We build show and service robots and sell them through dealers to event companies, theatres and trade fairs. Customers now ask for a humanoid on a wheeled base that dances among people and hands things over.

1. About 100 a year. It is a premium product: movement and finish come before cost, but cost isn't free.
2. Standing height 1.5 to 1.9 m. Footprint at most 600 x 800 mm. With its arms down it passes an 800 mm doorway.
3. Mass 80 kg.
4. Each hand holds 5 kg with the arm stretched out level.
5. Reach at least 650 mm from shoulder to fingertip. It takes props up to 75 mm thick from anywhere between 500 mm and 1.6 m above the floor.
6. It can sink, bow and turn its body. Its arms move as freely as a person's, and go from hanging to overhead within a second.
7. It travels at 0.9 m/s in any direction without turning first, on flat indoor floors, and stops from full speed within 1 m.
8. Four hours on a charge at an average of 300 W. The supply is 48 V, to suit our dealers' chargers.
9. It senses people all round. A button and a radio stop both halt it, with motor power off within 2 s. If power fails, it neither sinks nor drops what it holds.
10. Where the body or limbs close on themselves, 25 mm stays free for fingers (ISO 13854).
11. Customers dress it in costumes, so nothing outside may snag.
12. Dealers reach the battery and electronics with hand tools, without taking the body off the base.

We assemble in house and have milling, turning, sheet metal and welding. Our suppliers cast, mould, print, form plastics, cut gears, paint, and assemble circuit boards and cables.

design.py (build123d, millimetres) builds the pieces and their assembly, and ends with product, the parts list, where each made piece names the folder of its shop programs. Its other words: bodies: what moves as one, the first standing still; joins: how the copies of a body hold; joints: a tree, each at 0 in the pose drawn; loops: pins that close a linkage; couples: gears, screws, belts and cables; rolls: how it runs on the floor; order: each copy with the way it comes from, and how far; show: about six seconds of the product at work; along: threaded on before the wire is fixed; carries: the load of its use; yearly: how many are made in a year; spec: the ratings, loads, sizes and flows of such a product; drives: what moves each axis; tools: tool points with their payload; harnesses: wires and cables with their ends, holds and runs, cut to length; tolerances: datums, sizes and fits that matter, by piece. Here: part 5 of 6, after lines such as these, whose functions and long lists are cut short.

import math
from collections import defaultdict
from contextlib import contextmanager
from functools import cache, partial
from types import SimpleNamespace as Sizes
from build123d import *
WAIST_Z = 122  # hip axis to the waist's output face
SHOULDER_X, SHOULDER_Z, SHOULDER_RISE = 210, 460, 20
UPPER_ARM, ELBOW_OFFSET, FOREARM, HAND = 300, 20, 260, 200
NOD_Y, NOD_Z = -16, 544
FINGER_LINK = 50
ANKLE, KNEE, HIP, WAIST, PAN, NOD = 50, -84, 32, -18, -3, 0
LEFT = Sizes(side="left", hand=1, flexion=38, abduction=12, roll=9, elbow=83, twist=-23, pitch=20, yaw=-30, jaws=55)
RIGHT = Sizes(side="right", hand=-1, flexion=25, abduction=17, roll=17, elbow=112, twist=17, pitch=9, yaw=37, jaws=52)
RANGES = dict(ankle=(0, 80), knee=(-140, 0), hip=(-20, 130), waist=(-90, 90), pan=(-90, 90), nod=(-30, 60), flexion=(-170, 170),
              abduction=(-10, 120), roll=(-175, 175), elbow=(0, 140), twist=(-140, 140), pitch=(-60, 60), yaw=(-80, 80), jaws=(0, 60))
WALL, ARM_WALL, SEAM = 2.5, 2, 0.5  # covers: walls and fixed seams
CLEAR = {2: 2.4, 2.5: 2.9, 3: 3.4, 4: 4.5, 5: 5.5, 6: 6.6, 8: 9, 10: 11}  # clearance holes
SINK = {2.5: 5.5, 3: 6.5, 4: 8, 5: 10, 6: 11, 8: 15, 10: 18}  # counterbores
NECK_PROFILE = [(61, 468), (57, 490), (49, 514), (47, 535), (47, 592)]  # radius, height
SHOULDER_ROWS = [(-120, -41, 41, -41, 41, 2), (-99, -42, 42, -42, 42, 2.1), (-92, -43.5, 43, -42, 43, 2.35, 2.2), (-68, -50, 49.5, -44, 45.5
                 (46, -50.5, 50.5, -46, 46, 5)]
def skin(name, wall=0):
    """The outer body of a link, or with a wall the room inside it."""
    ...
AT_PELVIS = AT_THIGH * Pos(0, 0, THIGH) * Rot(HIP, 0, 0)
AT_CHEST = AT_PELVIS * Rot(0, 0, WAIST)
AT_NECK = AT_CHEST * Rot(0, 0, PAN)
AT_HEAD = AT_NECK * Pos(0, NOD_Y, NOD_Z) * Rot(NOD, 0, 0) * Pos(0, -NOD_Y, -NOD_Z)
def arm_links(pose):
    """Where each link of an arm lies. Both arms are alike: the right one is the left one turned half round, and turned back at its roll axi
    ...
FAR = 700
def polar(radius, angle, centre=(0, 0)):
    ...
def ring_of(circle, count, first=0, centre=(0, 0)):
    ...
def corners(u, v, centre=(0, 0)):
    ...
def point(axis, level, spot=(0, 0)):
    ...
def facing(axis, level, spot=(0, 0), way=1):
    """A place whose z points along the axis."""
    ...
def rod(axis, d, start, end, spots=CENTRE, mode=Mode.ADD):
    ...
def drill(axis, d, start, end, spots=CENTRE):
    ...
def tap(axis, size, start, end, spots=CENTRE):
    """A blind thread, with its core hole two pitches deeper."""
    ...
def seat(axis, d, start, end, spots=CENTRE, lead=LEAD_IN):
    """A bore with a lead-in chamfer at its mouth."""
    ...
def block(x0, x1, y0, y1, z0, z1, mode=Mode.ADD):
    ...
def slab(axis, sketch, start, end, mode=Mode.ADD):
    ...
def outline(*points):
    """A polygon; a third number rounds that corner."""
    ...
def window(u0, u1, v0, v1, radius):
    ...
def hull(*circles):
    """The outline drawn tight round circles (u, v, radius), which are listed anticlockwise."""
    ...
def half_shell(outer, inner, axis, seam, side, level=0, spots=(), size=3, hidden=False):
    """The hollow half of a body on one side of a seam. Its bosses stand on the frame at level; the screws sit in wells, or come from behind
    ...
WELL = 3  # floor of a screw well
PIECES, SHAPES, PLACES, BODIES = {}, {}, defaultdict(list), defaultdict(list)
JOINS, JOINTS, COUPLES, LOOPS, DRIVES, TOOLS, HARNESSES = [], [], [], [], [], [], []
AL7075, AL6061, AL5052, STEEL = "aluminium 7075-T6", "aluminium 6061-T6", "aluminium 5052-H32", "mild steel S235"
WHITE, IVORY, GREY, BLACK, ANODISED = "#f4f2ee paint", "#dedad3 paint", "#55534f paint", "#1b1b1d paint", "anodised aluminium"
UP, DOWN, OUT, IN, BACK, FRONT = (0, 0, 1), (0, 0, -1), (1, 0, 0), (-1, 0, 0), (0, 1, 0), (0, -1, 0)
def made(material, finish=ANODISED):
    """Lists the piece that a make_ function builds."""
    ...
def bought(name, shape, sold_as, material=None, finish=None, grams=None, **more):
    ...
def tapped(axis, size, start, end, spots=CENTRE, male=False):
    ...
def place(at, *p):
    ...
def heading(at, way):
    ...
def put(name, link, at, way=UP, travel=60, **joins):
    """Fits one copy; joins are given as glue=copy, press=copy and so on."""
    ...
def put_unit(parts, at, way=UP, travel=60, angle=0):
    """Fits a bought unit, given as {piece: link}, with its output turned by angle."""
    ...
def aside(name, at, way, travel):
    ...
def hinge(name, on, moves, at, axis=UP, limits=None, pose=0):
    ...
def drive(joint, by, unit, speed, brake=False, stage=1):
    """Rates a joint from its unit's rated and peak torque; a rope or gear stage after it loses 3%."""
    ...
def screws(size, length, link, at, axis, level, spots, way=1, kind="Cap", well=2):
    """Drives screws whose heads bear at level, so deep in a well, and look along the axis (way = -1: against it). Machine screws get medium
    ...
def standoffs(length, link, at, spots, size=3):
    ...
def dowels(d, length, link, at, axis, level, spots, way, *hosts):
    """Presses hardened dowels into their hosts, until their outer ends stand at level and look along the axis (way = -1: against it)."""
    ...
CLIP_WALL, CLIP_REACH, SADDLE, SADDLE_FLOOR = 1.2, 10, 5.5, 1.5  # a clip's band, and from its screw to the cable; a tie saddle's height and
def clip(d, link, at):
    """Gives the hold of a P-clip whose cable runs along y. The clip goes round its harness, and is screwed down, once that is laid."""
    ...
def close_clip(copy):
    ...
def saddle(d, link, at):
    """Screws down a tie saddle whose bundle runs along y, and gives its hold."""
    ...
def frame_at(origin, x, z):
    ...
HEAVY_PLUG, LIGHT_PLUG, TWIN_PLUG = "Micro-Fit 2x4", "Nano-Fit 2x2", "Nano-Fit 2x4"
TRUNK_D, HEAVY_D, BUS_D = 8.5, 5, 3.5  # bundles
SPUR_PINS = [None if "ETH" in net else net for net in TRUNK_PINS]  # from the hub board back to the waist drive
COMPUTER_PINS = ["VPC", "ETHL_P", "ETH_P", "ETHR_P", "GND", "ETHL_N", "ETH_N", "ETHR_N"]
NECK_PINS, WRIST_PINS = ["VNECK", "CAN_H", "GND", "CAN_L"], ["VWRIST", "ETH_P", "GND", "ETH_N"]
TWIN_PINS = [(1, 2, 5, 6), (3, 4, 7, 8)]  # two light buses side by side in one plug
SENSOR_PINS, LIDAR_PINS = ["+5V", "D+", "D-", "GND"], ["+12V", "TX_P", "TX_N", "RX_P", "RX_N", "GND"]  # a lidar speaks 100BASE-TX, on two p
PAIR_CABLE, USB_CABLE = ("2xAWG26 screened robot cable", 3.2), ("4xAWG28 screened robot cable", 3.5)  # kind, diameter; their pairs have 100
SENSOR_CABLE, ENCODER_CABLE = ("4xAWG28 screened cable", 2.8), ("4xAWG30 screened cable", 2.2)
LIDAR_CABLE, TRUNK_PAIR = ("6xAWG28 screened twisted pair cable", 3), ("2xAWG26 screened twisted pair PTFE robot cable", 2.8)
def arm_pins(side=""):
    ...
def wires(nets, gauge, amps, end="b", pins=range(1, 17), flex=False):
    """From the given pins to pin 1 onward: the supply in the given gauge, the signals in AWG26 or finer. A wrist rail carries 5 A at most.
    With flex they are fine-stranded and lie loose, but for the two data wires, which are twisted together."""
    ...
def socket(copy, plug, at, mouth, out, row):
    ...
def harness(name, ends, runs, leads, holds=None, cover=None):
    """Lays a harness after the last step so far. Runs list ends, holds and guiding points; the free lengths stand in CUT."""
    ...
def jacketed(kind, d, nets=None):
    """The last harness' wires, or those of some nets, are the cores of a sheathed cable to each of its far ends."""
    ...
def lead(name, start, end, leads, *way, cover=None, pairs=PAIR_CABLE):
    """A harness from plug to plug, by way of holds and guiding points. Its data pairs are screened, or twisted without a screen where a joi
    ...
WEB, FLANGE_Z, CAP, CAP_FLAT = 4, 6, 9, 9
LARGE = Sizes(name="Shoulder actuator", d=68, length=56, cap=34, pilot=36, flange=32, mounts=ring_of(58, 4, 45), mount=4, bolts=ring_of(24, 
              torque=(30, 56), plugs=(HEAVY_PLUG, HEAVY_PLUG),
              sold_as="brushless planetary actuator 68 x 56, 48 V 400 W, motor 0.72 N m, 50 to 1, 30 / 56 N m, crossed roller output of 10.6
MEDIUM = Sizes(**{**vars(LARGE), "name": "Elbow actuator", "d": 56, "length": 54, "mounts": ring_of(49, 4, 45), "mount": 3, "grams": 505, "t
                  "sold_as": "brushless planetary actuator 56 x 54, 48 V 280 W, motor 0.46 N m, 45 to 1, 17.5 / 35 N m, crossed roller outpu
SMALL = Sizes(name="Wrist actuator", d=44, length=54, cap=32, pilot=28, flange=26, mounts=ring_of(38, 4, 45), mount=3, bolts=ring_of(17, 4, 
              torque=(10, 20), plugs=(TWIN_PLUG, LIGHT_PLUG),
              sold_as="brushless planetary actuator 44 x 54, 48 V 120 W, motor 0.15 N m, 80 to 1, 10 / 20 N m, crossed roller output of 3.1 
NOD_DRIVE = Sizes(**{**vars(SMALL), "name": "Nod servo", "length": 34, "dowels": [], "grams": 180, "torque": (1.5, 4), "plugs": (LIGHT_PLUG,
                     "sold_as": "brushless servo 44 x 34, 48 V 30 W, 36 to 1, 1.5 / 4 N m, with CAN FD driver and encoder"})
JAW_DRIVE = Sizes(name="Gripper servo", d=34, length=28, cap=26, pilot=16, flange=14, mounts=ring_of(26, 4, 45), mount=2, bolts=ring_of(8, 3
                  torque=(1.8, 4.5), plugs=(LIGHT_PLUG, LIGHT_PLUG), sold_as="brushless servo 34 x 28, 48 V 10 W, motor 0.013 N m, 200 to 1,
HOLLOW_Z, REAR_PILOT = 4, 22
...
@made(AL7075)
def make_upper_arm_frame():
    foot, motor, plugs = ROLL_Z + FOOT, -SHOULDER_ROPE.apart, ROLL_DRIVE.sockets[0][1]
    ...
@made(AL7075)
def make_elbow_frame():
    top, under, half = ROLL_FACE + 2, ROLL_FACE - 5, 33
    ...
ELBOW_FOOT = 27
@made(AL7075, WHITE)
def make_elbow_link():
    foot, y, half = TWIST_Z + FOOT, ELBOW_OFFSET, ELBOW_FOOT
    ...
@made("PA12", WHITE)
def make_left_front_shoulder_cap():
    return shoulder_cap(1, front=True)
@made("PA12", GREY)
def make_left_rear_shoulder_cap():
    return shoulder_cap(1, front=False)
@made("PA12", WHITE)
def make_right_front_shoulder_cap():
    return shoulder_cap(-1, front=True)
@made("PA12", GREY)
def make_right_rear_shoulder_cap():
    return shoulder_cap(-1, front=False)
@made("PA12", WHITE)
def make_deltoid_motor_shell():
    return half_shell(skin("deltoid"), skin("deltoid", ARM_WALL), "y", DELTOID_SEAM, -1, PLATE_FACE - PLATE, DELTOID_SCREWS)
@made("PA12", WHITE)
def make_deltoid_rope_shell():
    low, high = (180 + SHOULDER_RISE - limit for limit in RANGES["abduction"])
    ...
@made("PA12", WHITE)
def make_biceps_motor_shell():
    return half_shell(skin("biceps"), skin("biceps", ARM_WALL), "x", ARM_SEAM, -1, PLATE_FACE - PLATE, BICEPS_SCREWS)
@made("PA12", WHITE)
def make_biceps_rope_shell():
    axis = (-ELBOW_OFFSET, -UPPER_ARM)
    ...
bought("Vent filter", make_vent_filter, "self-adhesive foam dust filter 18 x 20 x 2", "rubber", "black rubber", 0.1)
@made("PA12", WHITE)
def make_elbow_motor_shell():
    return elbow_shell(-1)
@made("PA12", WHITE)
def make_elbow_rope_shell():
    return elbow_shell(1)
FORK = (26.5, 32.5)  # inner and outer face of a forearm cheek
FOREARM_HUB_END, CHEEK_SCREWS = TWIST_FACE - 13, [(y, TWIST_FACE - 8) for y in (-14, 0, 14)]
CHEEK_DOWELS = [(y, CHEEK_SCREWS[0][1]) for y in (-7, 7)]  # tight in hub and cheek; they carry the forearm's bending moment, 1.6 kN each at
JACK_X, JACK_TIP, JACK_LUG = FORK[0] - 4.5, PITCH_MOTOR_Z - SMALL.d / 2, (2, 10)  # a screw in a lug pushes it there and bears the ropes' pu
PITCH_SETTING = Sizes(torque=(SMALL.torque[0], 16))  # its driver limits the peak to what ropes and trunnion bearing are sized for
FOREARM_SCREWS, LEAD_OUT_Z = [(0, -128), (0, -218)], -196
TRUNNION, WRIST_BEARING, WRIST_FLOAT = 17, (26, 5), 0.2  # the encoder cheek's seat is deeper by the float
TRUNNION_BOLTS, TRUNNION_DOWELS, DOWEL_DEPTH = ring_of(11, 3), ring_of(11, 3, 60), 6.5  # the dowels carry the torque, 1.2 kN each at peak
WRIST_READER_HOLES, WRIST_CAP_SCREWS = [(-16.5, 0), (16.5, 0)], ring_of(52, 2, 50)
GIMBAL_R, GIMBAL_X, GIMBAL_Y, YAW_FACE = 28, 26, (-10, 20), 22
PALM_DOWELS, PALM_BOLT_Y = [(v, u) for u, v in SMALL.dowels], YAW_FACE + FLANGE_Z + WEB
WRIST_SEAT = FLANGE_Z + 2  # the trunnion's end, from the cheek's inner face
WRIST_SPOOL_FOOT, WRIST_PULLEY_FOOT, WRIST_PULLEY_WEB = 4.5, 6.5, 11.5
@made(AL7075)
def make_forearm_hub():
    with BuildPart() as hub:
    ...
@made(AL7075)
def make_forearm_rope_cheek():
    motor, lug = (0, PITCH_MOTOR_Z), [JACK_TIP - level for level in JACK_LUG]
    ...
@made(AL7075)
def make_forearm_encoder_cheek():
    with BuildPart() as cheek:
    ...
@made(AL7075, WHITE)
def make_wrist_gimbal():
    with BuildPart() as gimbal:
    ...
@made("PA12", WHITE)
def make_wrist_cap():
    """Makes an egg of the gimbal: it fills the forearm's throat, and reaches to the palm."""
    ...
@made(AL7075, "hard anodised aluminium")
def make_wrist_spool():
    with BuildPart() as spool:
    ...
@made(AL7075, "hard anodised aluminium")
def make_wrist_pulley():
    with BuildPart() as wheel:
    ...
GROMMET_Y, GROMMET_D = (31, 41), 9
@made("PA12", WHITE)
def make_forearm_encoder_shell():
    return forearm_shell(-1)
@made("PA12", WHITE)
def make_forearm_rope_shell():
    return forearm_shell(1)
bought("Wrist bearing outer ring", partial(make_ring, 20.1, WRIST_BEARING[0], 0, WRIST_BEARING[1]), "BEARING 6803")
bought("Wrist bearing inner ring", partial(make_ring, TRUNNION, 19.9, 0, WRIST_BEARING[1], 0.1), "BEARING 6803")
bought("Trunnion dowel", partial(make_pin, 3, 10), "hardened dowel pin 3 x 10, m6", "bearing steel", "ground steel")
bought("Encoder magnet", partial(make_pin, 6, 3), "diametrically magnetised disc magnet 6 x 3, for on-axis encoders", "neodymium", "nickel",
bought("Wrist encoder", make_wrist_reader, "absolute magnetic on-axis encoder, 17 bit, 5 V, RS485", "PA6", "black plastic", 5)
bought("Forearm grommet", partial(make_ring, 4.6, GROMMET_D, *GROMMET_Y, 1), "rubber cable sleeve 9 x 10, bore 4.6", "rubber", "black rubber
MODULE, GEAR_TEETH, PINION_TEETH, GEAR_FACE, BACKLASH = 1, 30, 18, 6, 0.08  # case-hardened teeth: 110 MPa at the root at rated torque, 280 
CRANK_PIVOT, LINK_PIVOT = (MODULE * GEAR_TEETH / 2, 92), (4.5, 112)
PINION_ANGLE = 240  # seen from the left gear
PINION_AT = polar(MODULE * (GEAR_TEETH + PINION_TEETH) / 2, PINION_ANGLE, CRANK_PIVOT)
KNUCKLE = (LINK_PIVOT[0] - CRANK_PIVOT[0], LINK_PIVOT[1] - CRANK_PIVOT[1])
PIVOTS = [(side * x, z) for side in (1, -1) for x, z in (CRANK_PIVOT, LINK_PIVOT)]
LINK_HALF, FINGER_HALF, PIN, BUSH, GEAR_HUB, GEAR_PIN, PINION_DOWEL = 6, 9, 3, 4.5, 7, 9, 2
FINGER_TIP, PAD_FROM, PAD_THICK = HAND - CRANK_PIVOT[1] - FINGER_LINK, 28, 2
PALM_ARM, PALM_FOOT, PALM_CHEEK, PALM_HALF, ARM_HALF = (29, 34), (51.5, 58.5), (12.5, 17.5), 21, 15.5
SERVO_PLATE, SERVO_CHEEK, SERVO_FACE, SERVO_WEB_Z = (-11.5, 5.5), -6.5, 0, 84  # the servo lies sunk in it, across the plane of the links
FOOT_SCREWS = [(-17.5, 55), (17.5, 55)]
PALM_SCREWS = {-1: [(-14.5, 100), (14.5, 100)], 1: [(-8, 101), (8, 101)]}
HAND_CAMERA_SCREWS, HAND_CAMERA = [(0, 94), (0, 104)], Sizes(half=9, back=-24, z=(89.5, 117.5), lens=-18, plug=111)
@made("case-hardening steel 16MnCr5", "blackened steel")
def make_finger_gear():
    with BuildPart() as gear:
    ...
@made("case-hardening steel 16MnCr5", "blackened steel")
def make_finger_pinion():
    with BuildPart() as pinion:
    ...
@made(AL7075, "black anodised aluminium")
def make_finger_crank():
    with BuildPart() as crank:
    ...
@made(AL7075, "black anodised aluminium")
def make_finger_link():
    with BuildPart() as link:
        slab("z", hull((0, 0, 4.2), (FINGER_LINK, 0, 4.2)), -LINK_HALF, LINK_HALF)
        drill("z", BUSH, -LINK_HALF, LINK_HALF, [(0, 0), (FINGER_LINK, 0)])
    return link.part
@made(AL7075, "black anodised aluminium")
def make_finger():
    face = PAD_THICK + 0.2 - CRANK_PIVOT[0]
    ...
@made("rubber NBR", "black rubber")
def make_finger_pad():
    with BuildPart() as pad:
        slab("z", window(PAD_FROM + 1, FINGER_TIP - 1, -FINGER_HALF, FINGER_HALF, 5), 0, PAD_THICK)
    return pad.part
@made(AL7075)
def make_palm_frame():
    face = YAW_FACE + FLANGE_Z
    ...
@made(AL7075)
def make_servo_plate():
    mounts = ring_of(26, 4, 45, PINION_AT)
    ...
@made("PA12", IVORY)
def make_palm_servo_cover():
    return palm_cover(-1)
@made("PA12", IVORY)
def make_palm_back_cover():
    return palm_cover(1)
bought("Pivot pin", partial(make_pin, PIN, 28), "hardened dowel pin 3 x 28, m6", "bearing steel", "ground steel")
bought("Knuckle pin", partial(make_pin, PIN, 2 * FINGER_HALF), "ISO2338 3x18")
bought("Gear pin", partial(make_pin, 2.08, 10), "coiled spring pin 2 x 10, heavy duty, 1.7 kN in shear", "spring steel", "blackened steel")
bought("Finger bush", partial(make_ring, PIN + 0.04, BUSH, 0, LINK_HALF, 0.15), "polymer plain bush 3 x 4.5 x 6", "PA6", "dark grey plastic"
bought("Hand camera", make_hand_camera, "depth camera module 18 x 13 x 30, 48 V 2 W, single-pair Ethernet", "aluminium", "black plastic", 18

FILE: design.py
def build_gripper(pose, at):
    """Two parallelograms, geared together, keep the pads parallel. Gives the socket on the outer side."""
    hand, jaws = f"{pose.side} hand", f"{pose.side} jaws"
    palm = put("Palm frame", hand, at)
    dowels(3, 8, hand, at, "y", YAW_FACE + FLANGE_Z - 4, PALM_DOWELS, -1, palm)
    for spot in PIVOTS:
        put("Pivot pin", hand, at * facing("y", PALM_CHEEK[1], spot, -1), UP, 10, press=palm)
    gears = {}

    def bushes(link, where, host):
        for z, way in ((0, UP), (-LINK_HALF, DOWN)):
            put("Finger bush", link, where * Pos(0, 0, z), way, 8, press=host)

    for side, name in ((1, jaws), (-1, f"{pose.side} thumb")):
        crank_at, link_at = (at * Pos(side * x, 0, z) * Rot(0, side * pose.jaws, 0) * frame_at((0, 0, 0), UP, BACK) for x, z in (CRANK_PIVOT, LINK_PIVOT))
        knuckle = polar(FINGER_LINK, 90 - pose.jaws, CRANK_PIVOT)
        finger_at = at * frame_at((side * knuckle[0], 0, knuckle[1]), (side, 0, 0), (0, -side, 0))
        with aside(f"{name} finger", at, FRONT, 30):
            crank = put("Finger crank", name, crank_at * Rot(180 * (side < 0), 0, 0))
            gear_at = crank_at * Pos(0, 0, LINK_HALF + GEAR_FACE) * Rot(180, 0, 0) * Rot(0, 0, 90 / GEAR_TEETH)
            gears[side] = put("Finger gear", name, gear_at, DOWN, 16, press=crank)
            JOINS.append([put("Gear pin", name, crank_at * Pos(GEAR_PIN, 0, LINK_HALF + GEAR_FACE - 10.5), UP, 12, press=crank), gears[side], "press"])
            bushes(name, crank_at * Pos(FINGER_LINK, 0, 0), crank)
            for z, way in ((0, DOWN), (GEAR_FACE + LINK_HALF, UP)):
                put("Finger bush", name, gear_at * Pos(0, 0, z), way, 8, press=gears[side])
            with aside(f"{name} tip", crank_at, OUT, 30):
                link = put("Finger link", f"{name} link", link_at)
                for x in (0, FINGER_LINK):
                    bushes(f"{name} link", link_at * Pos(x, 0, 0), link)
                finger = put("Finger", f"{name} finger", finger_at, BACK, 40)
                put("Knuckle pin", f"{name} finger", finger_at * Pos(*KNUCKLE, -FINGER_HALF), UP, 22, press=finger)
                put("Finger pad", f"{name} finger", finger_at * facing("x", PAD_THICK + 0.2 - CRANK_PIVOT[0], way=-1), UP, 3, glue=finger)
            put("Knuckle pin", f"{name} finger", finger_at * Pos(0, 0, -FINGER_HALF), UP, 22, press=finger)
        hinge(name, hand, name, crank_at, UP, RANGES["jaws"] if side > 0 else None, pose.jaws)
        hinge(f"{name} link", hand, f"{name} link", link_at)
        hinge(f"{name} finger", name, f"{name} finger", crank_at * Pos(FINGER_LINK, 0, 0))
        LOOPS.append({"between": [f"{name} link", f"{name} finger"], "at": place(link_at, FINGER_LINK, 0, 0), "axis": heading(at, BACK)})

    servo_at, spins = at * facing("y", SERVO_FACE, PINION_AT), f"{jaws} pinion"
    tooth = 90 - pose.jaws + 90 / GEAR_TEETH - PINION_ANGLE  # the gear's first tooth, from the line of centres
    mesh = PINION_ANGLE + 180 + (180 - tooth * GEAR_TEETH) / PINION_TEETH
    with aside(f"{jaws} servo", at, FRONT, 30):
        put("Servo plate", hand, at)
        servo = actuator(JAW_DRIVE, servo_at, hand, spins, -mesh)
        pinion_at = servo_at * Pos(0, 0, FLANGE_Z) * Rot(0, 0, -mesh)
        pinion = put("Finger pinion", spins, pinion_at, UP, 10)
        for spot in JAW_DRIVE.dowels:
            JOINS.append([put("Gear pin", spins, pinion_at * Pos(*spot, -4.5), UP, 13, press=servo.by[1]), pinion, "press"])
        screws(2, 12, spins, pinion_at, "z", GEAR_FACE, JAW_DRIVE.bolts)
    screws(3, 25, hand, at, "y", SERVO_PLATE[0], FOOT_SCREWS, -1)
    hinge(spins, hand, spins, servo_at)
    COUPLES.append({"follows": f"{pose.side} thumb", "drive": jaws, "ratio": -1, "between": [gears[-1], gears[1]]})
    COUPLES.append({"follows": spins, "drive": jaws, "ratio": -GEAR_TEETH / PINION_TEETH, "between": [pinion, gears[1]]})
    drive(jaws, servo.by, JAW_DRIVE, 120, True, GEAR_TEETH / PINION_TEETH)  # 29 N at each pad when shut, 73 at peak, which the brake keeps: at a friction of 0.6 they hold 35 and 87 N
    camera = put("Hand camera", hand, at, FRONT, 20)
    screws(2, 6, hand, at, "y", SERVO_PLATE[0] - 2.5, HAND_CAMERA_SCREWS, -1, well=10)
    put("Palm servo cover", hand, at, FRONT, 45)
    screws(3, 8, hand, at, "y", SERVO_PLATE[0] - WELL, PALM_SCREWS[-1], -1, "Button", 14)
    TOOLS.append({"on": palm, "at": place(at, 0, 0, HAND - 25), "payload_kg": 5})
    outer, inner = (servo.near, servo.far)[:: pose.hand]
    lead(f"{pose.side.capitalize()} hand camera lead", inner, socket(camera, LIGHT_PLUG, at, (pose.hand * HAND_CAMERA.half, HAND_CAMERA.lens, HAND_CAMERA.plug), (pose.hand, 0, 0), UP),
         wires(WRIST_PINS, 22, 0.05), *[place(at, pose.hand * x, y, z) for x, y, z in ((42, -27, 73), (54, -27, 91), (40, -22, 109))], cover="braid")
    return outer


def build_shoulder(pose):
    """The flexion drive, as it goes into the chest."""
    links, joint, shoulder = arm_links(pose), f"{pose.side} flexion", f"{pose.side} shoulder"
    at, drum_at = links.root * FLEXION_JOINT, links.shoulder * FLEXION_JOINT
    hinge(joint, "chest", shoulder, links.root, (-pose.hand, 0, 0), RANGES["flexion"], pose.flexion)
    put("Shoulder plate", "chest", at)
    motor = fit_carrier(joint, FLEXION_ROPE, at, drum_at, "chest", shoulder)
    motor.drum = fit_wheel("Shoulder drum", FLEXION_ROPE, FLEXION_ROPE.pulley, -FLEXION_ROPE.entries[0], shoulder, drum_at, 30)
    close_rope_joint(joint, FLEXION_ROPE, at, drum_at, "chest", shoulder, motor, motor.drum, -pose.hand)
    with aside(f"{joint} bridge", at, UP, 40):  # it finds its place on the stud, and lifts off again when the ropes are tightened
        bridge = put("Spool bridge", "chest", at)
        ring, _ = put_unit({"Spool bearing outer ring": "chest", "Spool bearing inner ring": f"{joint} spool"}, at * Pos(FLEXION_ROPE.apart, 0, SPOOL_BEARING.z), DOWN, 12)
        JOINS.append([ring, bridge, "glue"])
    screws(5, 30, "chest", at, "z", BRIDGE_BOLT_Z, BRIDGE_BOLTS, well=18)
    drive(joint, motor.by, LARGE, 350, True, SHOULDER_ROPE.pulley / SHOULDER_ROPE.spool)
    return motor


def cover_link(link, at, axis, shells, spots):
    fitted = []
    for (name, level), side in zip(shells, (-1, 1)):
        fitted.append(put(name, link, at, point(axis, side), 70))
        screws(3, 8, link, at, axis, level + side * WELL, spots, side, "Button", 42)
    return fitted

def build_arm(pose, flexion):
    at, side, title = arm_links(pose), pose.side, pose.side.capitalize()
    shoulder, deltoid, biceps, elbow, forearm, wrist, hand = (f"{side} {name}" for name in ("shoulder", "deltoid", "upper arm", "elbow link", "forearm", "wrist", "hand"))
    heavy, light, bus = wires(arm_pins(), 18, 7.5), wires(WRIST_PINS, 22, 5), partial(lead, cover="twisted")

    def joint(name, on, moves, where, axis):
        hinge(f"{side} {name}", on, moves, where, axis, RANGES[name], getattr(pose, name))
        return f"{side} {name}"

    # Abduction: the pulley is fast on the yoke, and the actuator rides in the upper arm.
    name = joint("abduction", shoulder, deltoid, at.shoulder, FRONT)
    plate, tongue, root = at.deltoid * ABDUCTION_JOINT, at.shoulder * ABDUCTION_TONGUE, at.root * FLEXION_JOINT
    dowels(5, 12, shoulder, at.shoulder, "x", YOKE_X[0] + 5.5, YOKE_DOWELS, 1, flexion.drum)
    yoke = put("Shoulder yoke", shoulder, at.shoulder, OUT, 20)
    screws(5, 20, shoulder, at.shoulder, "x", YOKE_X[1], YOKE_BOLTS)
    wheel, grip = fit_pulley(SHOULDER_ROPE, shoulder, tongue, yoke)
    with aside(deltoid, plate, DOWN, 40):
        put("Upper arm frame", deltoid, at.deltoid)
        roll = hollow_actuator(ROLL_DRIVE, at.deltoid * frame_at((0, 0, ROLL_Z), IN, DOWN), deltoid, biceps, -pose.roll)
        ties = [saddle(HEAVY_D, deltoid, at.deltoid * Pos(*ROLL_SADDLES[0], ROLL_Z + FOOT))]
        abduction = fit_carrier(name, SHOULDER_ROPE, plate, tongue * Rot(0, 0, PULLEY_TURN), deltoid, shoulder)
    close_rope_joint(name, SHOULDER_ROPE, plate, tongue, deltoid, shoulder, abduction, wheel, 1)
    drive(name, abduction.by, LARGE, 350, True, SHOULDER_ROPE.pulley / SHOULDER_ROPE.spool)
    bus(f"{title} shoulder bus", {**flexion.near, "fitted_in_place": True}, {**abduction.near, "fitted_in_place": True}, heavy, place(root, 22, -2, -44), place(root, 0, 0, -14), place(root, 0, 0, DRUM_END),
         place(tongue, 54, 0, 8), grip, place(tongue, 3, 0, 6), place(plate, 0, 0, -16), place(plate, 20, -4, -40))

    # Roll and elbow.
    drive(joint("roll", deltoid, biceps, at.deltoid * Pos(0, 0, ROLL_FACE), UP), roll.by, ROLL_DRIVE, 450, True)
    bus(f"{title} roll bus", abduction.far, roll.inlet, heavy)
    name = joint("elbow", biceps, elbow, at.elbow, IN)
    plate, tongue = at.biceps * ELBOW_JOINT, at.elbow * ELBOW_TONGUE
    put("Elbow frame", biceps, at.biceps, DOWN, 20)
    screws(5, 12, biceps, at.biceps, "z", ROLL_FACE - 5, ROLL_DRIVE.bolts, -1)
    ties.append(saddle(HEAVY_D, biceps, at.biceps * frame_at((*ROLL_SADDLES[1], ROLL_FACE - 5), FRONT, DOWN)))
    bend = fit_carrier(name, ELBOW_ROPE, plate, tongue * Rot(0, 0, PULLEY_TURN), biceps, elbow)
    lead(f"{title} elbow bus", roll.outlet, {**bend.far, "fitted_in_place": True}, wires(arm_pins(), 18, 7.5, flex=True), ties[0], *roll.through, ties[1],
         place(at.biceps, -32, 4, ROLL_FACE - 18), pairs=None)
    with aside(elbow, plate, UP, 70):
        link = put("Elbow link", elbow, at.elbow)
        twist = hollow_actuator(TWIST_DRIVE, at.elbow * frame_at((0, ELBOW_OFFSET, TWIST_Z), BACK, DOWN), elbow, forearm, -pose.twist)
        ties = [saddle(BUS_D, elbow, at.elbow * frame_at((PLATE_FACE + TONGUE[0], *TWIST_SADDLES[0]), BACK, IN))]
        wheel, grip = fit_pulley(ELBOW_ROPE, elbow, tongue, link)
    close_rope_joint(name, ELBOW_ROPE, plate, tongue, biceps, elbow, bend, wheel, -1)
    drive(name, bend.by, MEDIUM, 520, True, ELBOW_ROPE.pulley / ELBOW_ROPE.spool)
    bus(f"{title} twist bus", {**bend.near, "fitted_in_place": True}, twist.inlet, light, place(plate, 20, -4, -38), place(plate, 0, 0, -16), place(tongue, 3, 0, 6), grip,
         place(at.elbow, 9, 1, -47), place(at.elbow, -10, 10, -50))

    # Forearm and wrist: the pitch actuator is set back, and the gimbal holds the yaw actuator.
    drive(joint("twist", elbow, forearm, at.forearm * Pos(0, 0, TWIST_FACE), UP), twist.by, TWIST_DRIVE, 550, True)
    name = joint("pitch", forearm, wrist, at.wrist, IN)
    plate = at.forearm * frame_at((FORK[0], 0, -FOREARM), UP, OUT)
    axle, trunnion = plate * Pos(WRIST_ROPE.apart, 0, 0), at.wrist * frame_at((FORK[0], 0, 0), UP, OUT)
    turn = wound(WRIST_ROPE, plate, trunnion)
    hub = put("Forearm hub", forearm, at.forearm, DOWN, 20)
    screws(4, 12, forearm, at.forearm, "z", TWIST_FACE - 5, TWIST_DRIVE.bolts, -1)
    ties.append(saddle(BUS_D, forearm, at.forearm * frame_at((*TWIST_SADDLES[1], FOREARM_HUB_END), IN, DOWN)))
    cheek_at, seats = at.forearm * Rot(0, 0, 180), [at.forearm * facing("x", way * FORK[0], (0, -FOREARM), way) for way in (1, -1)]
    cheeks = [put("Forearm rope cheek", forearm, at.forearm, OUT, 50)]
    screws(4, 12, forearm, at.forearm, "x", FORK[1], CHEEK_SCREWS, kind="Button")
    dowels(4, 12, forearm, at.forearm, "x", FORK[1], CHEEK_DOWELS, 1, hub, cheeks[0])
    pitch = actuator(SMALL, axle, forearm, f"{name} spool", turn)
    screws(4, 12, forearm, at.forearm, "z", JACK_TIP - 12, [(JACK_X, 0)], -1)
    lead(f"{title} pitch bus", twist.outlet, {**pitch.far, "fitted_in_place": True}, wires(WRIST_PINS, 22, 5, flex=True), place(at.elbow, -8, 30, -39), ties[0], *twist.through, ties[1],
         place(at.forearm, -9, 30, -127), place(at.forearm, -17, 14, -130), pairs=None)
    with aside(wrist, at.wrist, IN, 30):
        gimbal, rings = put("Wrist gimbal", wrist, at.wrist), []
        for seat_at in seats:  # pressed on by their inner rings
            outer, inner = put_unit({"Wrist bearing outer ring": forearm, "Wrist bearing inner ring": wrist}, seat_at, UP, 12)
            JOINS.append([inner, gimbal, "press"])
            rings.append(outer)
        for spot in TRUNNION_DOWELS:
            put("Trunnion dowel", wrist, trunnion * Pos(*spot, WRIST_SEAT - DOWEL_DEPTH), UP, 10, press=gimbal)
        yaw = actuator(SMALL, at.wrist * frame_at((0, YAW_FACE, 0), UP, BACK), wrist, hand, pose.yaw)
        put("Encoder magnet", wrist, at.wrist * facing("x", 3 - FORK[0] - WRIST_BEARING[1], way=-1), UP, 6, glue=gimbal)
        put("Wrist cap", wrist, at.wrist, FRONT, 28)
        screws(2, 6, wrist, at.wrist, "y", GIMBAL_Y[0] - 2, WRIST_CAP_SCREWS, -1, well=24)
    cheeks.append(put("Forearm encoder cheek", forearm, cheek_at, OUT, 50))
    screws(4, 12, forearm, cheek_at, "x", FORK[1], CHEEK_SCREWS, kind="Button")
    dowels(4, 12, forearm, cheek_at, "x", FORK[1], CHEEK_DOWELS, 1, hub, cheeks[1])
    JOINS.extend([ring, cheek, "glue"] for ring, cheek in zip(rings, cheeks))  # retaining compound, which sets where the rings have settled
    axle *= Rot(0, 0, turn)
    spool = fit_wheel("Wrist spool", WRIST_ROPE, WRIST_ROPE.spool, -WRIST_ROPE.entries[1], f"{name} spool", axle, pins=SMALL.dowels)
    screws(3, 8, f"{name} spool", axle, "z", 9, SMALL.bolts, well=6)
    wheel = fit_wheel("Wrist pulley", WRIST_ROPE, WRIST_ROPE.pulley, WRIST_ROPE.entries[0], wrist, trunnion)
    screws(3, 10, wrist, trunnion, "z", WRIST_PULLEY_WEB, TRUNNION_BOLTS, well=4)
    wind_ropes(name, WRIST_ROPE, plate, forearm, spool, wheel, -1)
    drive(name, pitch.by, PITCH_SETTING, 420, True, WRIST_ROPE.pulley / WRIST_ROPE.spool)
    reader_at = cheek_at * facing("x", FORK[1], (0, -FOREARM))
    reader = put("Wrist encoder", forearm, reader_at, UP, 10)
    screws(2, 6, forearm, reader_at, "z", 2, WRIST_READER_HOLES)
    lead(f"{title} pitch encoder lead", socket(reader, "JST GH 4", reader_at, (8, 12, 3.5), BACK, OUT), pitch.encoder, wires(SENSOR_PINS, 28, 0.1),
         place(at.forearm, -35.5, -9, -216), place(at.forearm, -29, -8, -199), place(at.forearm, -23, -6, -188))
    jacketed(*ENCODER_CABLE)

    drive(joint("yaw", wrist, hand, at.wrist, BACK), yaw.by, SMALL, 550, True)

    # The hand's lead leaves the forearm's back and loops outside the wrist.
    shell = put("Forearm rope shell", forearm, at.forearm, OUT, 60)
    screws(3, 8, forearm, at.forearm, "x", FORK[1] + WELL, FOREARM_SCREWS, kind="Button")
    sleeve_at = at.forearm * facing("y", 0, (0, LEAD_OUT_Z))
    sleeve = put("Forearm grommet", forearm, sleeve_at, UP, 15, glue=shell)
    plug = {}
    harness(f"{title} hand harness", {"a": {**pitch.near, "fitted_in_place": True}, "b": yaw.far, "c": plug},
            [["a", place(at.forearm, -6, 6, -208), "b"], ["a", "g"], ["g", place(at.forearm, pose.hand * 25, 68, -232), place(at.forearm, pose.hand * 80, 45, -285), place(at.hand, -pose.hand * 62, -22, 66), "c"]],
            wires(WRIST_PINS, 22, 3, "b", TWIN_PINS[0]) + wires(["VWRIST", "ETH2_P", "GND", "ETH2_N"], 22, 0.6, "c", TWIN_PINS[1]),
            {"g": {"by": sleeve, "at": place(sleeve_at, 0, 0, sum(GROMMET_Y) / 2), "along": heading(sleeve_at, UP)}}, {"ab": "twisted", "gc": "braid"})
    jacketed(*PAIR_CABLE, ("ETH2_P", "ETH2_N"))
    put("Forearm encoder shell", forearm, at.forearm, IN, 60)
    screws(3, 8, forearm, at.forearm, "x", -FORK[1] - WELL, FOREARM_SCREWS, -1, "Button")
    with aside(hand, at.hand, BACK, 30):
        plug.update(build_gripper(pose, at.hand), after="@" + hand)
    screws(3, 10, hand, at.hand, "y", PALM_BOLT_Y, SMALL.bolts)
    put("Palm back cover", hand, at.hand, BACK, 45)
    screws(3, 8, hand, at.hand, "y", PALM_CHEEK[1] + WELL, PALM_SCREWS[1], kind="Button")

    faces = (PLATE_FACE - PLATE, PLATE_FACE)
    cover_link(deltoid, at.deltoid, "y", zip(("Deltoid motor shell", "Deltoid rope shell"), faces), DELTOID_SCREWS)
    put(f"{title} front shoulder cap", shoulder, at.shoulder, (0, -pose.hand, 0), 110)
    screws(3, 8, shoulder, at.shoulder, "z", -YOKE_HALF[1] - WELL, ARMPIT_SCREWS, -1, "Button", 45)
    put(f"{title} rear shoulder cap", shoulder, at.shoulder, (0, pose.hand, 0), 110)
    screws(3, 8, shoulder, at.shoulder, "y", pose.hand * (YOKE_HALF[0] + WELL), BLADE_SCREWS, pose.hand, "Button", 25)
    cover_link(biceps, at.biceps, "x", zip(("Biceps motor shell", "Biceps rope shell"), faces), BICEPS_SCREWS)
    shell, _ = cover_link(elbow, at.elbow, "x", (("Elbow motor shell", -ELBOW_FOOT - 1), ("Elbow rope shell", ELBOW_FOOT + 1)), ELBOW_SCREWS)
    put("Vent filter", elbow, at.elbow * facing("y", ELBOW_VENT.floor, (ELBOW_VENT.x, ELBOW_VENT.z)), UP, 8, glue=shell)


# ---------------------------------------------------------------- chest
WAIST_SEAT, CHEST_PLATE, NECK_PLATE = WAIST_Z + SPINE.face, 4, (453, 460)
CHEST_OUTSIDE, CHEST_SEAM = CHEST_INSIDE + CHEST_PLATE, 0.5
FLOOR_SCREWS, NECK_SCREWS = [(x, WAIST_SEAT + SEAT_PLATE / 2) for x in (-20, -8, 8, 20)], [(x, sum(NECK_PLATE) / 2) for x in (-18, 18)]
SHOULDER_SCREWS = [(side * x, z) for side in (1, -1) for u, v in SHOULDER_PLATE_SCREWS
                   for x, _, z in [place(Pos(SHOULDER_X, 0, SHOULDER_Z) * Rot(0, -SHOULDER_RISE, 0) * FLEXION_JOINT, u, 0, v)]]
BREAST_SCREWS = [(89, 385), (-96, 374), (64, 250), (-68, 265)]  # driven from behind, through holes at the mirrored places
BACK_SCREWS = [(78, 282), (-78, 282), (70, 402), (-70, 402)]
HUB_Z, HUB_BOARD, HUB_BOARD_HOLES = 283, (106, 88), corners(48, 39)
TRUNK_POST, TRUNK_POST_AT = 35, (CLIP_REACH, -5)  # a post through the hub board holds the trunk on the waist's axis, 165 above where it joins it
COMPUTER_Z, COMPUTER_FOOT, COMPUTER_BOLTS = 340, 4.5, corners(45, 44)
CHEST_EYE = Sizes(z=213, wide=88, high=15, front=-88, screws=[(-38, 213), (38, 213)])
COLLAR_SLOT = Sizes(z=461, wide=46, high=1.6)  # a fine vent under the neck
VISOR = Sizes(z=657, wide=126, high=36, front=-87)
BROW = Sizes(z=706, wide=100, high=31, front=-84)
PANE = 2


@made(AL6061)
def make_chest_floor():
    with BuildPart() as floor:
        rod("z", 116, WAIST_SEAT, WAIST_SEAT + SEAT_PLATE)
        block(-CHEST_INSIDE, CHEST_INSIDE, -CHEST_INSIDE, CHEST_INSIDE, 0, FAR, Mode.INTERSECT)
        reducer_seat(SPINE, "z", WAIST_SEAT, -1)
        for side in (1, -1):
            tap("y", 6, side * CHEST_INSIDE, side * (CHEST_INSIDE - 9.5), FLOOR_SCREWS)
    return floor.part


@made(AL6061)
def make_chest_plate():
    half = [(28, WAIST_SEAT - 2, 4), (30, 178, 25), (74, 238, 20), (93, 300, 40), (104, 372, 20), (100, 392, 10), (30, NECK_PLATE[1] + 3, 10)]
    with BuildPart() as plate:
        slab("z", outline(*half, *[(-x, z, r) for x, z, r in half[::-1]]), 0, CHEST_PLATE)
        slab("z", window(-27, 27, 296, 408, 12), 0, CHEST_PLATE, Mode.SUBTRACT)
        drill("z", CLEAR[6], 0, CHEST_PLATE, FLOOR_SCREWS)
        drill("z", CLEAR[4], 0, CHEST_PLATE, NECK_SCREWS + SHOULDER_SCREWS)
        drill("z", CLEAR[3], 0, CHEST_PLATE, BREAST_SCREWS)
        drill("z", 9, 0, CHEST_PLATE, [(-x, z) for x, z in BREAST_SCREWS])
        drill("z", 4, 0, CHEST_PLATE, BACK_SCREWS + [(x, COMPUTER_Z + z) for x, z in COMPUTER_BOLTS] + [(-TRUNK_POST_AT[0], HUB_Z + TRUNK_POST_AT[1])])
        drill("z", 3, 0, CHEST_PLATE, CHEST_EYE.screws + [(x, HUB_Z + z) for x, z in HUB_BOARD_HOLES])
    return plate.part


@made(AL6061)
def make_neck_plate():
    with BuildPart() as plate:
        slab("z", window(-29, 29, -CHEST_INSIDE, CHEST_INSIDE, 4), *NECK_PLATE)
        seat("z", REAR_PILOT, *NECK_PLATE[::-1])
        slab("z", window(-15, 15, -26, -14, 3.5), *NECK_PLATE, Mode.SUBTRACT)
        drill("z", CLEAR[3], *NECK_PLATE, PAN_DRIVE.mounts)
        for side in (1, -1):
            tap("y", 4, side * CHEST_INSIDE, side * (CHEST_INSIDE - 10), NECK_SCREWS)
    return plate.part


@made("FR4", "green")
def make_hub_board():
    with BuildPart() as board:
        slab("z", window(-HUB_BOARD[0] / 2, HUB_BOARD[0] / 2, -HUB_BOARD[1] / 2, HUB_BOARD[1] / 2, 3), 0, BOARD)
        drill("z", 3.2, 0, BOARD, HUB_BOARD_HOLES)
        drill("z", 4.3, 0, BOARD, [TRUNK_POST_AT])
    return board.part


def make_vision_computer():
    with BuildPart() as box:
        slab("z", window(-55, 55, -55, 55, 6), 3, 25)
        rod("z", 9, 0, 3, COMPUTER_BOLTS)
        drill("z", 52, 19, 25)  # fan
        rod("z", 20, 19, 24)
        for y in (*range(-49, -28, 5), *range(29, 50, 5)):
            block(-36, 36, y - 1.2, y + 1.2, 18, 25, Mode.SUBTRACT)
        drill("z", CLEAR[4], 0, 25, COMPUTER_BOLTS)
        drill("z", 8, COMPUTER_FOOT, 25, COMPUTER_BOLTS)
    return box.part


def make_camera(wide, high, deep, lenses, screws_at):
    """Its back lies on z = 0."""
    with BuildPart() as camera:
        slab("z", window(-wide / 2, wide / 2, -high / 2, high / 2, 0.4 * high), 0, deep - 2)
        rod("z", 9, deep - 2, deep, [(x, 0) for x in lenses])
        drill("z", 3, 0, 7, [(-screws_at, 0), (screws_at, 0)])
    return camera.part


def make_chest_camera():
    spots = [(x, 0) for x, _ in CHEST_EYE.screws]
    with BuildPart() as camera:
        add(make_camera(90, 24, 25, (-25, -8, 8, 25), 38))
        drill("z", CLEAR[3], 0, 25, spots)
        drill("z", SINK[3], 4, 25, spots)
    return camera.part


def pane_outline(eye, grow=0, z=None):
    z = eye.z if z is None else z
    return window(-eye.wide / 2 - grow, eye.wide / 2 + grow, z - eye.high / 2 - grow, z + eye.high / 2 + grow, 0.44 * eye.high + grow)


def pane(eye):
    with BuildPart() as glass:
        slab("z", pane_outline(eye, z=0), 0, PANE)
    return glass.part


@made("acrylic", "#111114 plastic")
def make_chest_window():
    return pane(CHEST_EYE)


@made("acrylic", "#111114 plastic")
def make_visor_window():
    return pane(VISOR)


@made("acrylic", "#111114 plastic")
def make_brow_window():
    return pane(BROW)


def glazed(name, eyes, rim, depth):
    """A skin with a raised bezel, a rebate and an opening for each window."""
    with BuildPart() as outer:
        add(skin(name))
        for eye in eyes:
            with BuildPart(mode=Mode.PRIVATE) as bezel:
                slab("y", pane_outline(eye, rim), eye.front, eye.front + depth)
                chamfer(bezel.faces().sort_by(Axis.Y)[0].edges(), rim - 1.5)
            add(bezel.part)
            slab("y", pane_outline(eye, 0.3), eye.front + PANE, -FAR, Mode.SUBTRACT)
    with BuildPart() as inner:
        add(skin(name, WALL))
        for eye in eyes:
            slab("y", pane_outline(eye, rim + 1), eye.front + PANE + WALL, -FAR, Mode.SUBTRACT)
            slab("y", pane_outline(eye, -2.5), eye.front + 1, eye.front + depth - 4)
    return outer.part, inner.part


def chest_shell(side):
    with BuildPart() as shell:
        if side < 0:
            add(half_shell(*glazed("chest", [CHEST_EYE], 2.5, 12), "y", CHEST_SEAM, -1, -CHEST_OUTSIDE, BREAST_SCREWS, hidden=True))
            with BuildSketch(mode=Mode.PRIVATE) as slot:
                with Locations((0, COLLAR_SLOT.z)):
                    SlotOverall(COLLAR_SLOT.wide, COLLAR_SLOT.high)
            slab("y", slot.sketch, -66, -FAR, Mode.SUBTRACT)
        else:
            add(half_shell(skin("chest"), skin("chest", WALL), "y", CHEST_SEAM, 1, CHEST_OUTSIDE, BACK_SCREWS, 4))
            slab("y", Sketch([window(-34, 34, z - 2, z + 2, 1.5).face() for z in (*range(322, 360, 9), 412, 421, 430)]), 60, FAR, Mode.SUBTRACT)  # vents
        drill("z", 134, 150, 180)
        drill("z", 2 * NECK_PROFILE[0][0] + 1, NECK_PROFILE[0][1] - 4, FAR)
        with Locations(*[Rot(0, 0, turn) * Pos(SHOULDER_X, 0, SHOULDER_Z) * Rot(0, 90 - SHOULDER_RISE, 0) * Pos(0, 0, -100) for turn in (0, 180)]):
            Cylinder(SHOULDER_ROWS[1][2] + 3, 70, mode=Mode.SUBTRACT)
    return shell.part


@made("PA12", WHITE)
def make_breast_shell():
    return chest_shell(-1)


@made("PA12", WHITE)
def make_back_shell():
    return chest_shell(1)


# ---------------------------------------------------------------- neck and head
PAN_FACE = NECK_PLATE[1] + PAN_DRIVE.length + HOLLOW_Z
NECK_BUSH = [(2.7, -5.2), (10, 2.1)]  # holes for the nod's bus, gripped, and the camera cables, loose
NECK_WEB, NECK_FOOT, HEAD_PLATE, SHELF = (15, 21), 26, (22, 28), (-36, -32)
NECK_TOP = [(-60, NOD_Z + 24), (-38, NOD_Z + 30), (-12, NOD_Z + 46), (60, NOD_Z + 54)]
COLLAR_SCREWS = [(-10, PAN_FACE + 2), (10, PAN_FACE + 2)]
SHELF_SCREWS, SKULL_SCREWS, SKULL_Y = [(25, 634), (25, 681)], [(25, 640), (25, 690)], 20
FACE_SCREWS = [(-42, 632), (42, 632), (-48, 681), (48, 681)]
HEAD_CLIP, HEAD_SEAM, EAR = (4, 628), 4, (16, 654, 84, 84)  # ear: y, z, diameter, half width
JAW_LINE = [(-100, 548), (-62, 560), (-20, 580), (50, 592), (100, 600)]  # the head's lower rim, from the chin to the nape


@made(AL6061, "black anodised aluminium")
def make_neck_bracket():
    top, axis = PAN_FACE + 6, (NOD_Y, NOD_Z)
    with BuildPart() as bracket:
        slab("z", window(-NECK_FOOT - 2, NECK_FOOT + 2, -NECK_FOOT, NECK_FOOT, 6), PAN_FACE - 2, top)
        slab("x", hull((*axis, 24.5), (-NECK_FOOT, top, 0), (NECK_FOOT, top, 0)), *NECK_WEB)
        seat("x", NOD_DRIVE.pilot, *NECK_WEB, [axis])
        drill("x", 45, NECK_WEB[0] + WEB, NECK_WEB[1], [axis])
        drill("x", CLEAR[3], *NECK_WEB, ring_of(38, 4, 45, axis))
        seat("z", PAN_DRIVE.flange, PAN_FACE - 2, PAN_FACE)
        drill("z", PAN_DRIVE.bore, PAN_FACE, top)
        drill("z", CLEAR[4], PAN_FACE, top, PAN_DRIVE.bolts)
        for side in (1, -1):
            tap("x", 3, side * (NECK_FOOT + 2), side * (NECK_FOOT - 4), COLLAR_SCREWS)
    return bracket.part


def neck_body(inset, bottom, rise):
    """The neck's round body, cut off on the slant at its top."""
    side = [(r - inset, z, 60) for r, z in NECK_PROFILE]
    with BuildPart() as neck:
        revolve(Plane.XZ * outline((0, bottom), (side[0][0], bottom), *side[1:-1], (side[-1][0], FAR), (0, FAR)), Axis.Z)
        slab("x", outline(*[(y, z + rise) for y, z in NECK_TOP], (60, FAR), (-60, FAR)), -FAR, FAR, Mode.SUBTRACT)
    return neck.part


def neck_cover(side):
    bottom = NECK_PROFILE[0][1]
    with BuildPart() as cover:
        add(half_shell(neck_body(0, bottom, 0), neck_body(ARM_WALL, bottom - 1, 5), "x", 0, side, side * (NECK_FOOT + 2), COLLAR_SCREWS))
        for x, y, z in ((NECK_WEB[1] - 3, -FAR, NOD_Z - 10), (HEAD_PLATE[0] - 1.5, FAR, NOD_Z + 28)):
            block(x, HEAD_PLATE[1] + 1.5, y, 0, z, FAR, Mode.SUBTRACT)  # the head plate's way
    return cover.part


@made("PA12", BLACK)
def make_left_neck_cover():
    return neck_cover(1)


@made("PA12", BLACK)
def make_right_neck_cover():
    return neck_cover(-1)


@made(AL6061, "black anodised aluminium")
def make_head_plate():
    axis, face = (NOD_Y, NOD_Z), NECK_WEB[0] + FLANGE_Z
    with BuildPart() as plate:
        slab("x", hull((*axis, 15.5), (SKULL_Y - 5, 625, 5), (SKULL_Y - 5, 695, 5), (SHELF[1] + 5, 695, 5), (SHELF[1] + 5, 625, 5)), *HEAD_PLATE)
        rod("x", 31, face - 1.5, HEAD_PLATE[0], [axis])
        seat("x", NOD_DRIVE.flange, face - 1.5, face, [axis], 0.3)
        drill("x", CLEAR[3], face, HEAD_PLATE[1], ring_of(17, 4, 45, axis))
        slab("x", window(-19, 8, 644, 688, 8), *HEAD_PLATE, Mode.SUBTRACT)
        drill("x", 4, *HEAD_PLATE, [(HEAD_CLIP[0] - CLIP_REACH, HEAD_CLIP[1])])
        tap("y", 3, SHELF[1], SHELF[1] + 7, SHELF_SCREWS)
        tap("y", 3, SKULL_Y, SKULL_Y - 6, SKULL_SCREWS)
    return plate.part


@made(AL5052)
def make_camera_shelf():
    with BuildPart() as shelf:
        slab("z", outline((50, 624, 4), (56, 686, 8), (42, 718, 6), (-42, 718, 6), (-56, 686, 8), (-50, 624, 4)), 0, 4)
        drill("z", CLEAR[3], 0, 4, SHELF_SCREWS + FACE_SCREWS + [(x, eye.z) for eye in (VISOR, BROW) for x in (-36, 36)])
        for eye in (VISOR, BROW):
            slab("z", window(-18, 2, eye.z - 6, eye.z + 6, 4), 0, 4, Mode.SUBTRACT)  # plugs
    return shelf.part


def ears(wall):
    """Two low domes that swell out of the temples."""
    y, z, d, half = EAR
    with BuildPart() as domes:
        rod("x", d - 2 * wall, wall - half, half - wall, [(y, z)])
        fillet(domes.edges().filter_by(GeomType.CIRCLE), 30 - wall)
    return domes.part


def head_shell(side):
    outer, inner = glazed("head", [VISOR, BROW], 4, 40) if side < 0 else (skin("head"), skin("head", WALL))
    with BuildPart() as skull:
        add(outer)
        add(ears(0))
    with BuildPart() as room:
        add(inner)
        add(ears(WALL))
    with BuildPart() as shell:
        if side < 0:
            add(half_shell(skull.part, room.part, "y", HEAD_SEAM, -1, SHELF[0], FACE_SCREWS, hidden=True))
        else:
            add(half_shell(skull.part, room.part, "y", HEAD_SEAM, 1, SKULL_Y, SKULL_SCREWS))
        slab("x", outline(*[(*p, 60) for p in JAW_LINE[1:-1]], JAW_LINE[-1], (100, 500), (-100, 500), JAW_LINE[0]), -FAR, FAR, Mode.SUBTRACT)
        for nod in RANGES["nod"][:1] + (0, 10) * (side > 0):  # the neck's way
            add(Pos(0, NOD_Y, NOD_Z) * Rot(-nod, 0, 0) * Pos(0, -NOD_Y, -NOD_Z) * neck_body(-2 - nod / 100, NECK_PROFILE[0][1], 14 if nod > 0 else 4), mode=Mode.SUBTRACT)
    return shell.part


@made("PA12", WHITE)
def make_face_shell():
    return head_shell(-1)


@made("PA12", WHITE)
def make_skull_shell():
    return head_shell(1)


bought("Vision computer", make_vision_computer, "embedded vision computer with fan, 48 V 60 W, USB, WLAN with antennas, and a real-time switch with three single-pair Ethernet ports", "aluminium", "black anodised aluminium", 520)
bought("Chest camera", make_chest_camera, "stereo depth camera 90 x 24 x 25, 5 V 2.5 W", "aluminium", "black plastic", 95)
bought("Stereo camera", partial(make_camera, 112, 26, 30, (-45, -15, 15, 45), 36), "stereo colour camera 112 x 26 x 30, 5 V 2 W", "aluminium", "black plastic", 110, threads=tapped("z", 3, 0, 7, ring_of(72, 2)))
bought("Depth camera", partial(make_camera, 90, 28, 32, (-28, 0, 28), 36), "time-of-flight depth camera 90 x 28 x 32, 5 V 4 W", "aluminium", "black plastic", 160, threads=tapped("z", 3, 0, 7, ring_of(72, 2)))


def build_waist(yoke):
    """The waist drive hangs in the chest floor, with its output on the hip yoke. Gives its driver board."""
    at = AT_CHEST * Pos(0, 0, WAIST_SEAT) * Rot(180, 0, 0)
    hinge("waist", "pelvis", "chest", AT_PELVIS * Pos(0, 0, WAIST_Z), UP, RANGES["waist"], WAIST)
    with aside("waist drive", at, DOWN, 130):
        put("Chest floor", "chest", AT_CHEST)
        built = build_drive(SPINE, "waist", at, "chest", "pelvis", WAIST)
    screws(SPINE.bolt, 12, "pelvis", AT_PELVIS, "z", WAIST_Z - 5, SPINE.bolts, -1, well=7)
    drive("waist", built.by, SPINE, 150, True)
    return close_drive(built, put("Waist cable tube", "pelvis", at, DOWN, 120, glue=yoke))

def build_chest(waist, post, trunk_end):
    at = AT_CHEST
    front, rear = at * frame_at((0, -CHEST_INSIDE, 0), OUT, FRONT), at * frame_at((0, CHEST_INSIDE, 0), IN, BACK)
    shelf, eye = at * frame_at((0, -CHEST_INSIDE, HUB_Z), IN, BACK), front * Pos(0, CHEST_EYE.z, CHEST_PLATE)
    with aside("front plate", at, FRONT, 60):
        plate = put("Chest plate", "chest", front)
        standoffs(10, "chest", shelf, HUB_BOARD_HOLES)
        standoffs(10, "chest", shelf, [TRUNK_POST_AT], 4)
        hub = put("Hub board", "chest", shelf * Pos(0, 0, 10), UP, 20)
        screws(3, 6, "chest", shelf, "z", 10 + BOARD, HUB_BOARD_HOLES, kind="Button")
        standoffs(TRUNK_POST, "chest", shelf * Pos(0, 0, 10 + BOARD), [TRUNK_POST_AT], 4)
        camera = put("Chest camera", "chest", eye, UP, 20)
        screws(3, 8, "chest", front, "z", CHEST_PLATE + 4, CHEST_EYE.screws, kind="Button")
    screws(6, 12, "chest", front, "z", CHEST_PLATE, FLOOR_SCREWS, kind="Button")
    post.update(clip(TRUNK_D, "chest", shelf * Pos(0, TRUNK_POST_AT[1], 10 + BOARD + TRUNK_POST)))
    close_clip(post["by"])
    trunk_end.update(board=hub, after=post["by"])
    lead("Waist spur", {"board": hub, "ref": "J6", "keyed": "by length"}, {"board": waist, "ref": "J1"}, wires(SPUR_PINS, 18, 1.2), place(at, 45, 6, 256), place(at, 76, 4, 244), pairs=TRUNK_PAIR)
    motors = []
    for pose, ref in ((LEFT, "J2"), (RIGHT, "J3")):
        with aside(f"{pose.side} shoulder drive", at, BACK, 130):
            motors.append(build_shoulder(pose))
        screws(4, 12, "chest", front, "z", CHEST_PLATE, [spot for spot in SHOULDER_SCREWS if spot[0] * pose.hand > 0], kind="Button")
        lead(f"{pose.side.capitalize()} arm bus", {"board": hub, "ref": ref, "keyed": "by length"}, motors[-1].far, wires(arm_pins(pose.side[0].upper()), 18, 7.5), cover="twisted")
    with aside("neck plate", at, UP, 40):
        put("Neck plate", "chest", at)
        pan = hollow_actuator(PAN_DRIVE, at * Pos(0, 0, NECK_PLATE[1]), "chest", "neck", PAN, NECK_PLATE[1] - NECK_PLATE[0])
    screws(4, 12, "chest", front, "z", CHEST_PLATE, NECK_SCREWS, kind="Button")
    lead("Pan bus", {"board": hub, "ref": "J4", "keyed": "by length"}, pan.inlet, wires(NECK_PINS, 26, 1.3), place(at, -7, -16, 342), {"by": "tape", "on": plate, "at": place(at, -7, 1.6 - CHEST_INSIDE, 416), "along": heading(at, UP)},
         cover="twisted")
    put("Chest plate", "chest", rear)
    screws(6, 12, "chest", rear, "z", CHEST_PLATE, FLOOR_SCREWS, kind="Button")
    screws(4, 12, "chest", rear, "z", CHEST_PLATE, NECK_SCREWS + SHOULDER_SCREWS, kind="Button")
    bay = rear * Pos(0, COMPUTER_Z, CHEST_PLATE)
    computer = put("Vision computer", "chest", bay)
    screws(4, 8, "chest", bay, "z", COMPUTER_FOOT, COMPUTER_BOLTS, kind="Button")
    lead("Computer lead", {"board": hub, "ref": "J5", "keyed": "by colour"}, socket(computer, TWIN_PLUG, bay, (-10, -32, 3), DOWN, OUT), wires(COMPUTER_PINS, 22, 1.3))
    lead("Chest camera lead", socket(camera, "JST GH 4", eye, (10, 12, 8), BACK, OUT), socket(computer, "JST GH 4", bay, (-8, -15, 3), DOWN, OUT), wires(SENSOR_PINS, 26, 0.5),
         {"by": "tape", "on": plate, "at": place(at, 10, -CHEST_OUTSIDE - 1.6, 275), "along": heading(at, UP)}, place(at, 8, -54, 325), place(at, 3, -30, 342), place(at, 2, 15, 335))
    jacketed(*SENSOR_CABLE)

    hinge("pan", "chest", "neck", at * Pos(0, 0, PAN_FACE), UP, RANGES["pan"], PAN)
    hinge("nod", "neck", "head", AT_NECK * Pos(0, NOD_Y, NOD_Z), OUT, RANGES["nod"], NOD)
    bracket = put("Neck bracket", "neck", AT_NECK)
    screws(4, 12, "neck", AT_NECK, "z", PAN_FACE + 6, PAN_DRIVE.bolts)
    bushes = [bore_bush(link, mouth, host, *NECK_BUSH) for link, mouth, host in
              (("chest", pan.mouth * Rot(0, 0, 180), pan.by[0]), ("neck", AT_NECK * Pos(0, 0, PAN_FACE + 6), bracket))]
    nod = actuator(NOD_DRIVE, AT_NECK * frame_at((NECK_WEB[0], NOD_Y, NOD_Z), DOWN, OUT), "neck", "head", NOD)
    lead("Nod bus", pan.outlet, {**nod.far, "fitted_in_place": True}, wires(NECK_PINS, 26, 0.6), pan.bend, *bushes, cover="twisted")
    drive("pan", pan.by, PAN_DRIVE, 180)
    drive("nod", nod.by, NOD_DRIVE, 180)
    with aside("head frame", AT_HEAD, OUT, 30):
        put("Head plate", "head", AT_HEAD)
        hold = clip(7, "head", AT_HEAD * frame_at((HEAD_PLATE[0], *HEAD_CLIP), FRONT, IN))
        mask = AT_HEAD * frame_at((0, SHELF[1], 0), OUT, FRONT)
        put("Camera shelf", "head", mask)
        screws(3, 10, "head", mask, "z", 4, SHELF_SCREWS, kind="Button")
        eyes = []
        for name, eye in (("Stereo camera", VISOR), ("Depth camera", BROW)):
            eyes.append(socket(put(name, "head", mask * Pos(0, eye.z, 4)), "JST GH 4", mask, (-8, eye.z, 4), DOWN, OUT))
            screws(3, 10, "head", mask, "z", 0, ring_of(72, 2, 0, (0, eye.z)), -1, "Button")
    screws(3, 12, "head", AT_HEAD, "x", HEAD_PLATE[1], ring_of(17, 4, 45, (NOD_Y, NOD_Z)))
    harness("Head camera harness", {"a": socket(computer, "JST GH 8", bay, (0, 45, 3), DOWN, OUT), "b": eyes[0], "c": eyes[1]},
            [["a", place(at, 0, 22, 405), place(at, 0, 2.1, 452), place(AT_NECK, 0, 2.1, 508), place(AT_NECK, 4, 26, 550), "h"], ["h", "b"], ["h", "c"]],
            wires(SENSOR_PINS, 28, 0.4) + wires(SENSOR_PINS, 28, 0.8, "c", range(5, 9)), {"h": hold})
    jacketed(*USB_CABLE)
    cover_link("neck", AT_NECK, "x", (("Right neck cover", -NECK_FOOT - 2), ("Left neck cover", NECK_FOOT + 2)), COLLAR_SCREWS)
    return motors


def glaze(name, eye, link, at, shell):
    put(name, link, at * frame_at((0, eye.front + PANE, eye.z), OUT, FRONT), UP, 8, glue=shell)


def cover_chest():
    face = put("Face shell", "head", AT_HEAD, FRONT, 100)
    screws(2.9, 13, "head", AT_HEAD, "y", SHELF[1], FACE_SCREWS, kind="Tapping")
    glaze("Visor window", VISOR, "head", AT_HEAD, face)
    glaze("Brow window", BROW, "head", AT_HEAD, face)
    put("Skull shell", "head", AT_HEAD, BACK, 100)
    screws(3, 8, "head", AT_HEAD, "y", SKULL_Y + WELL, SKULL_SCREWS, kind="Button")
    breast = put("Breast shell", "chest", AT_CHEST, FRONT, 110)
    screws(2.9, 13, "chest", AT_CHEST, "y", -CHEST_INSIDE, BREAST_SCREWS, kind="Tapping")
    glaze("Chest window", CHEST_EYE, "chest", AT_CHEST, breast)
    put("Back shell", "chest", AT_CHEST, BACK, 110)
    screws(4, 8, "chest", AT_CHEST, "y", CHEST_OUTSIDE + WELL, BACK_SCREWS, kind="Button")


def build_robot():
    BODIES["base"] = []
    shoulders = build_chest(*build_leg(build_base()))
    cover_leg()
    for pose, motor in zip((LEFT, RIGHT), shoulders):
        build_arm(pose, motor)
    cover_chest()


def copies(name):
    shape = SHAPES[name]()
    return [at * shape for at in PLACES[name]]


build_robot()

if __name__ == "__main__":
    assembly = Compound(children=[
        *copies("Chassis plate"),  # Chassis plate
        *copies("Chassis rail"),  # Chassis rail
        *copies("Chassis pad"),  # Chassis pad
        *copies("Cable clip 5"),  # Cable clip 5
        *copies("Wheel bracket"),  # Wheel bracket
        *copies("Wheel actuator case"),  # Wheel actuator case
        *copies("Wheel actuator output"),  # Wheel actuator output
        *copies("Button screw M4x10"),  # Button screw M4x10
        *copies("Left hand wheel roller"),  # Left hand wheel roller
        *copies("Left hand wheel hub"),  # Left hand wheel hub
        *copies("Cap screw M4x12"),  # Cap screw M4x12
        *copies("Cap screw M5x16"),  # Cap screw M5x16
        *copies("Right hand wheel roller"),  # Right hand wheel roller
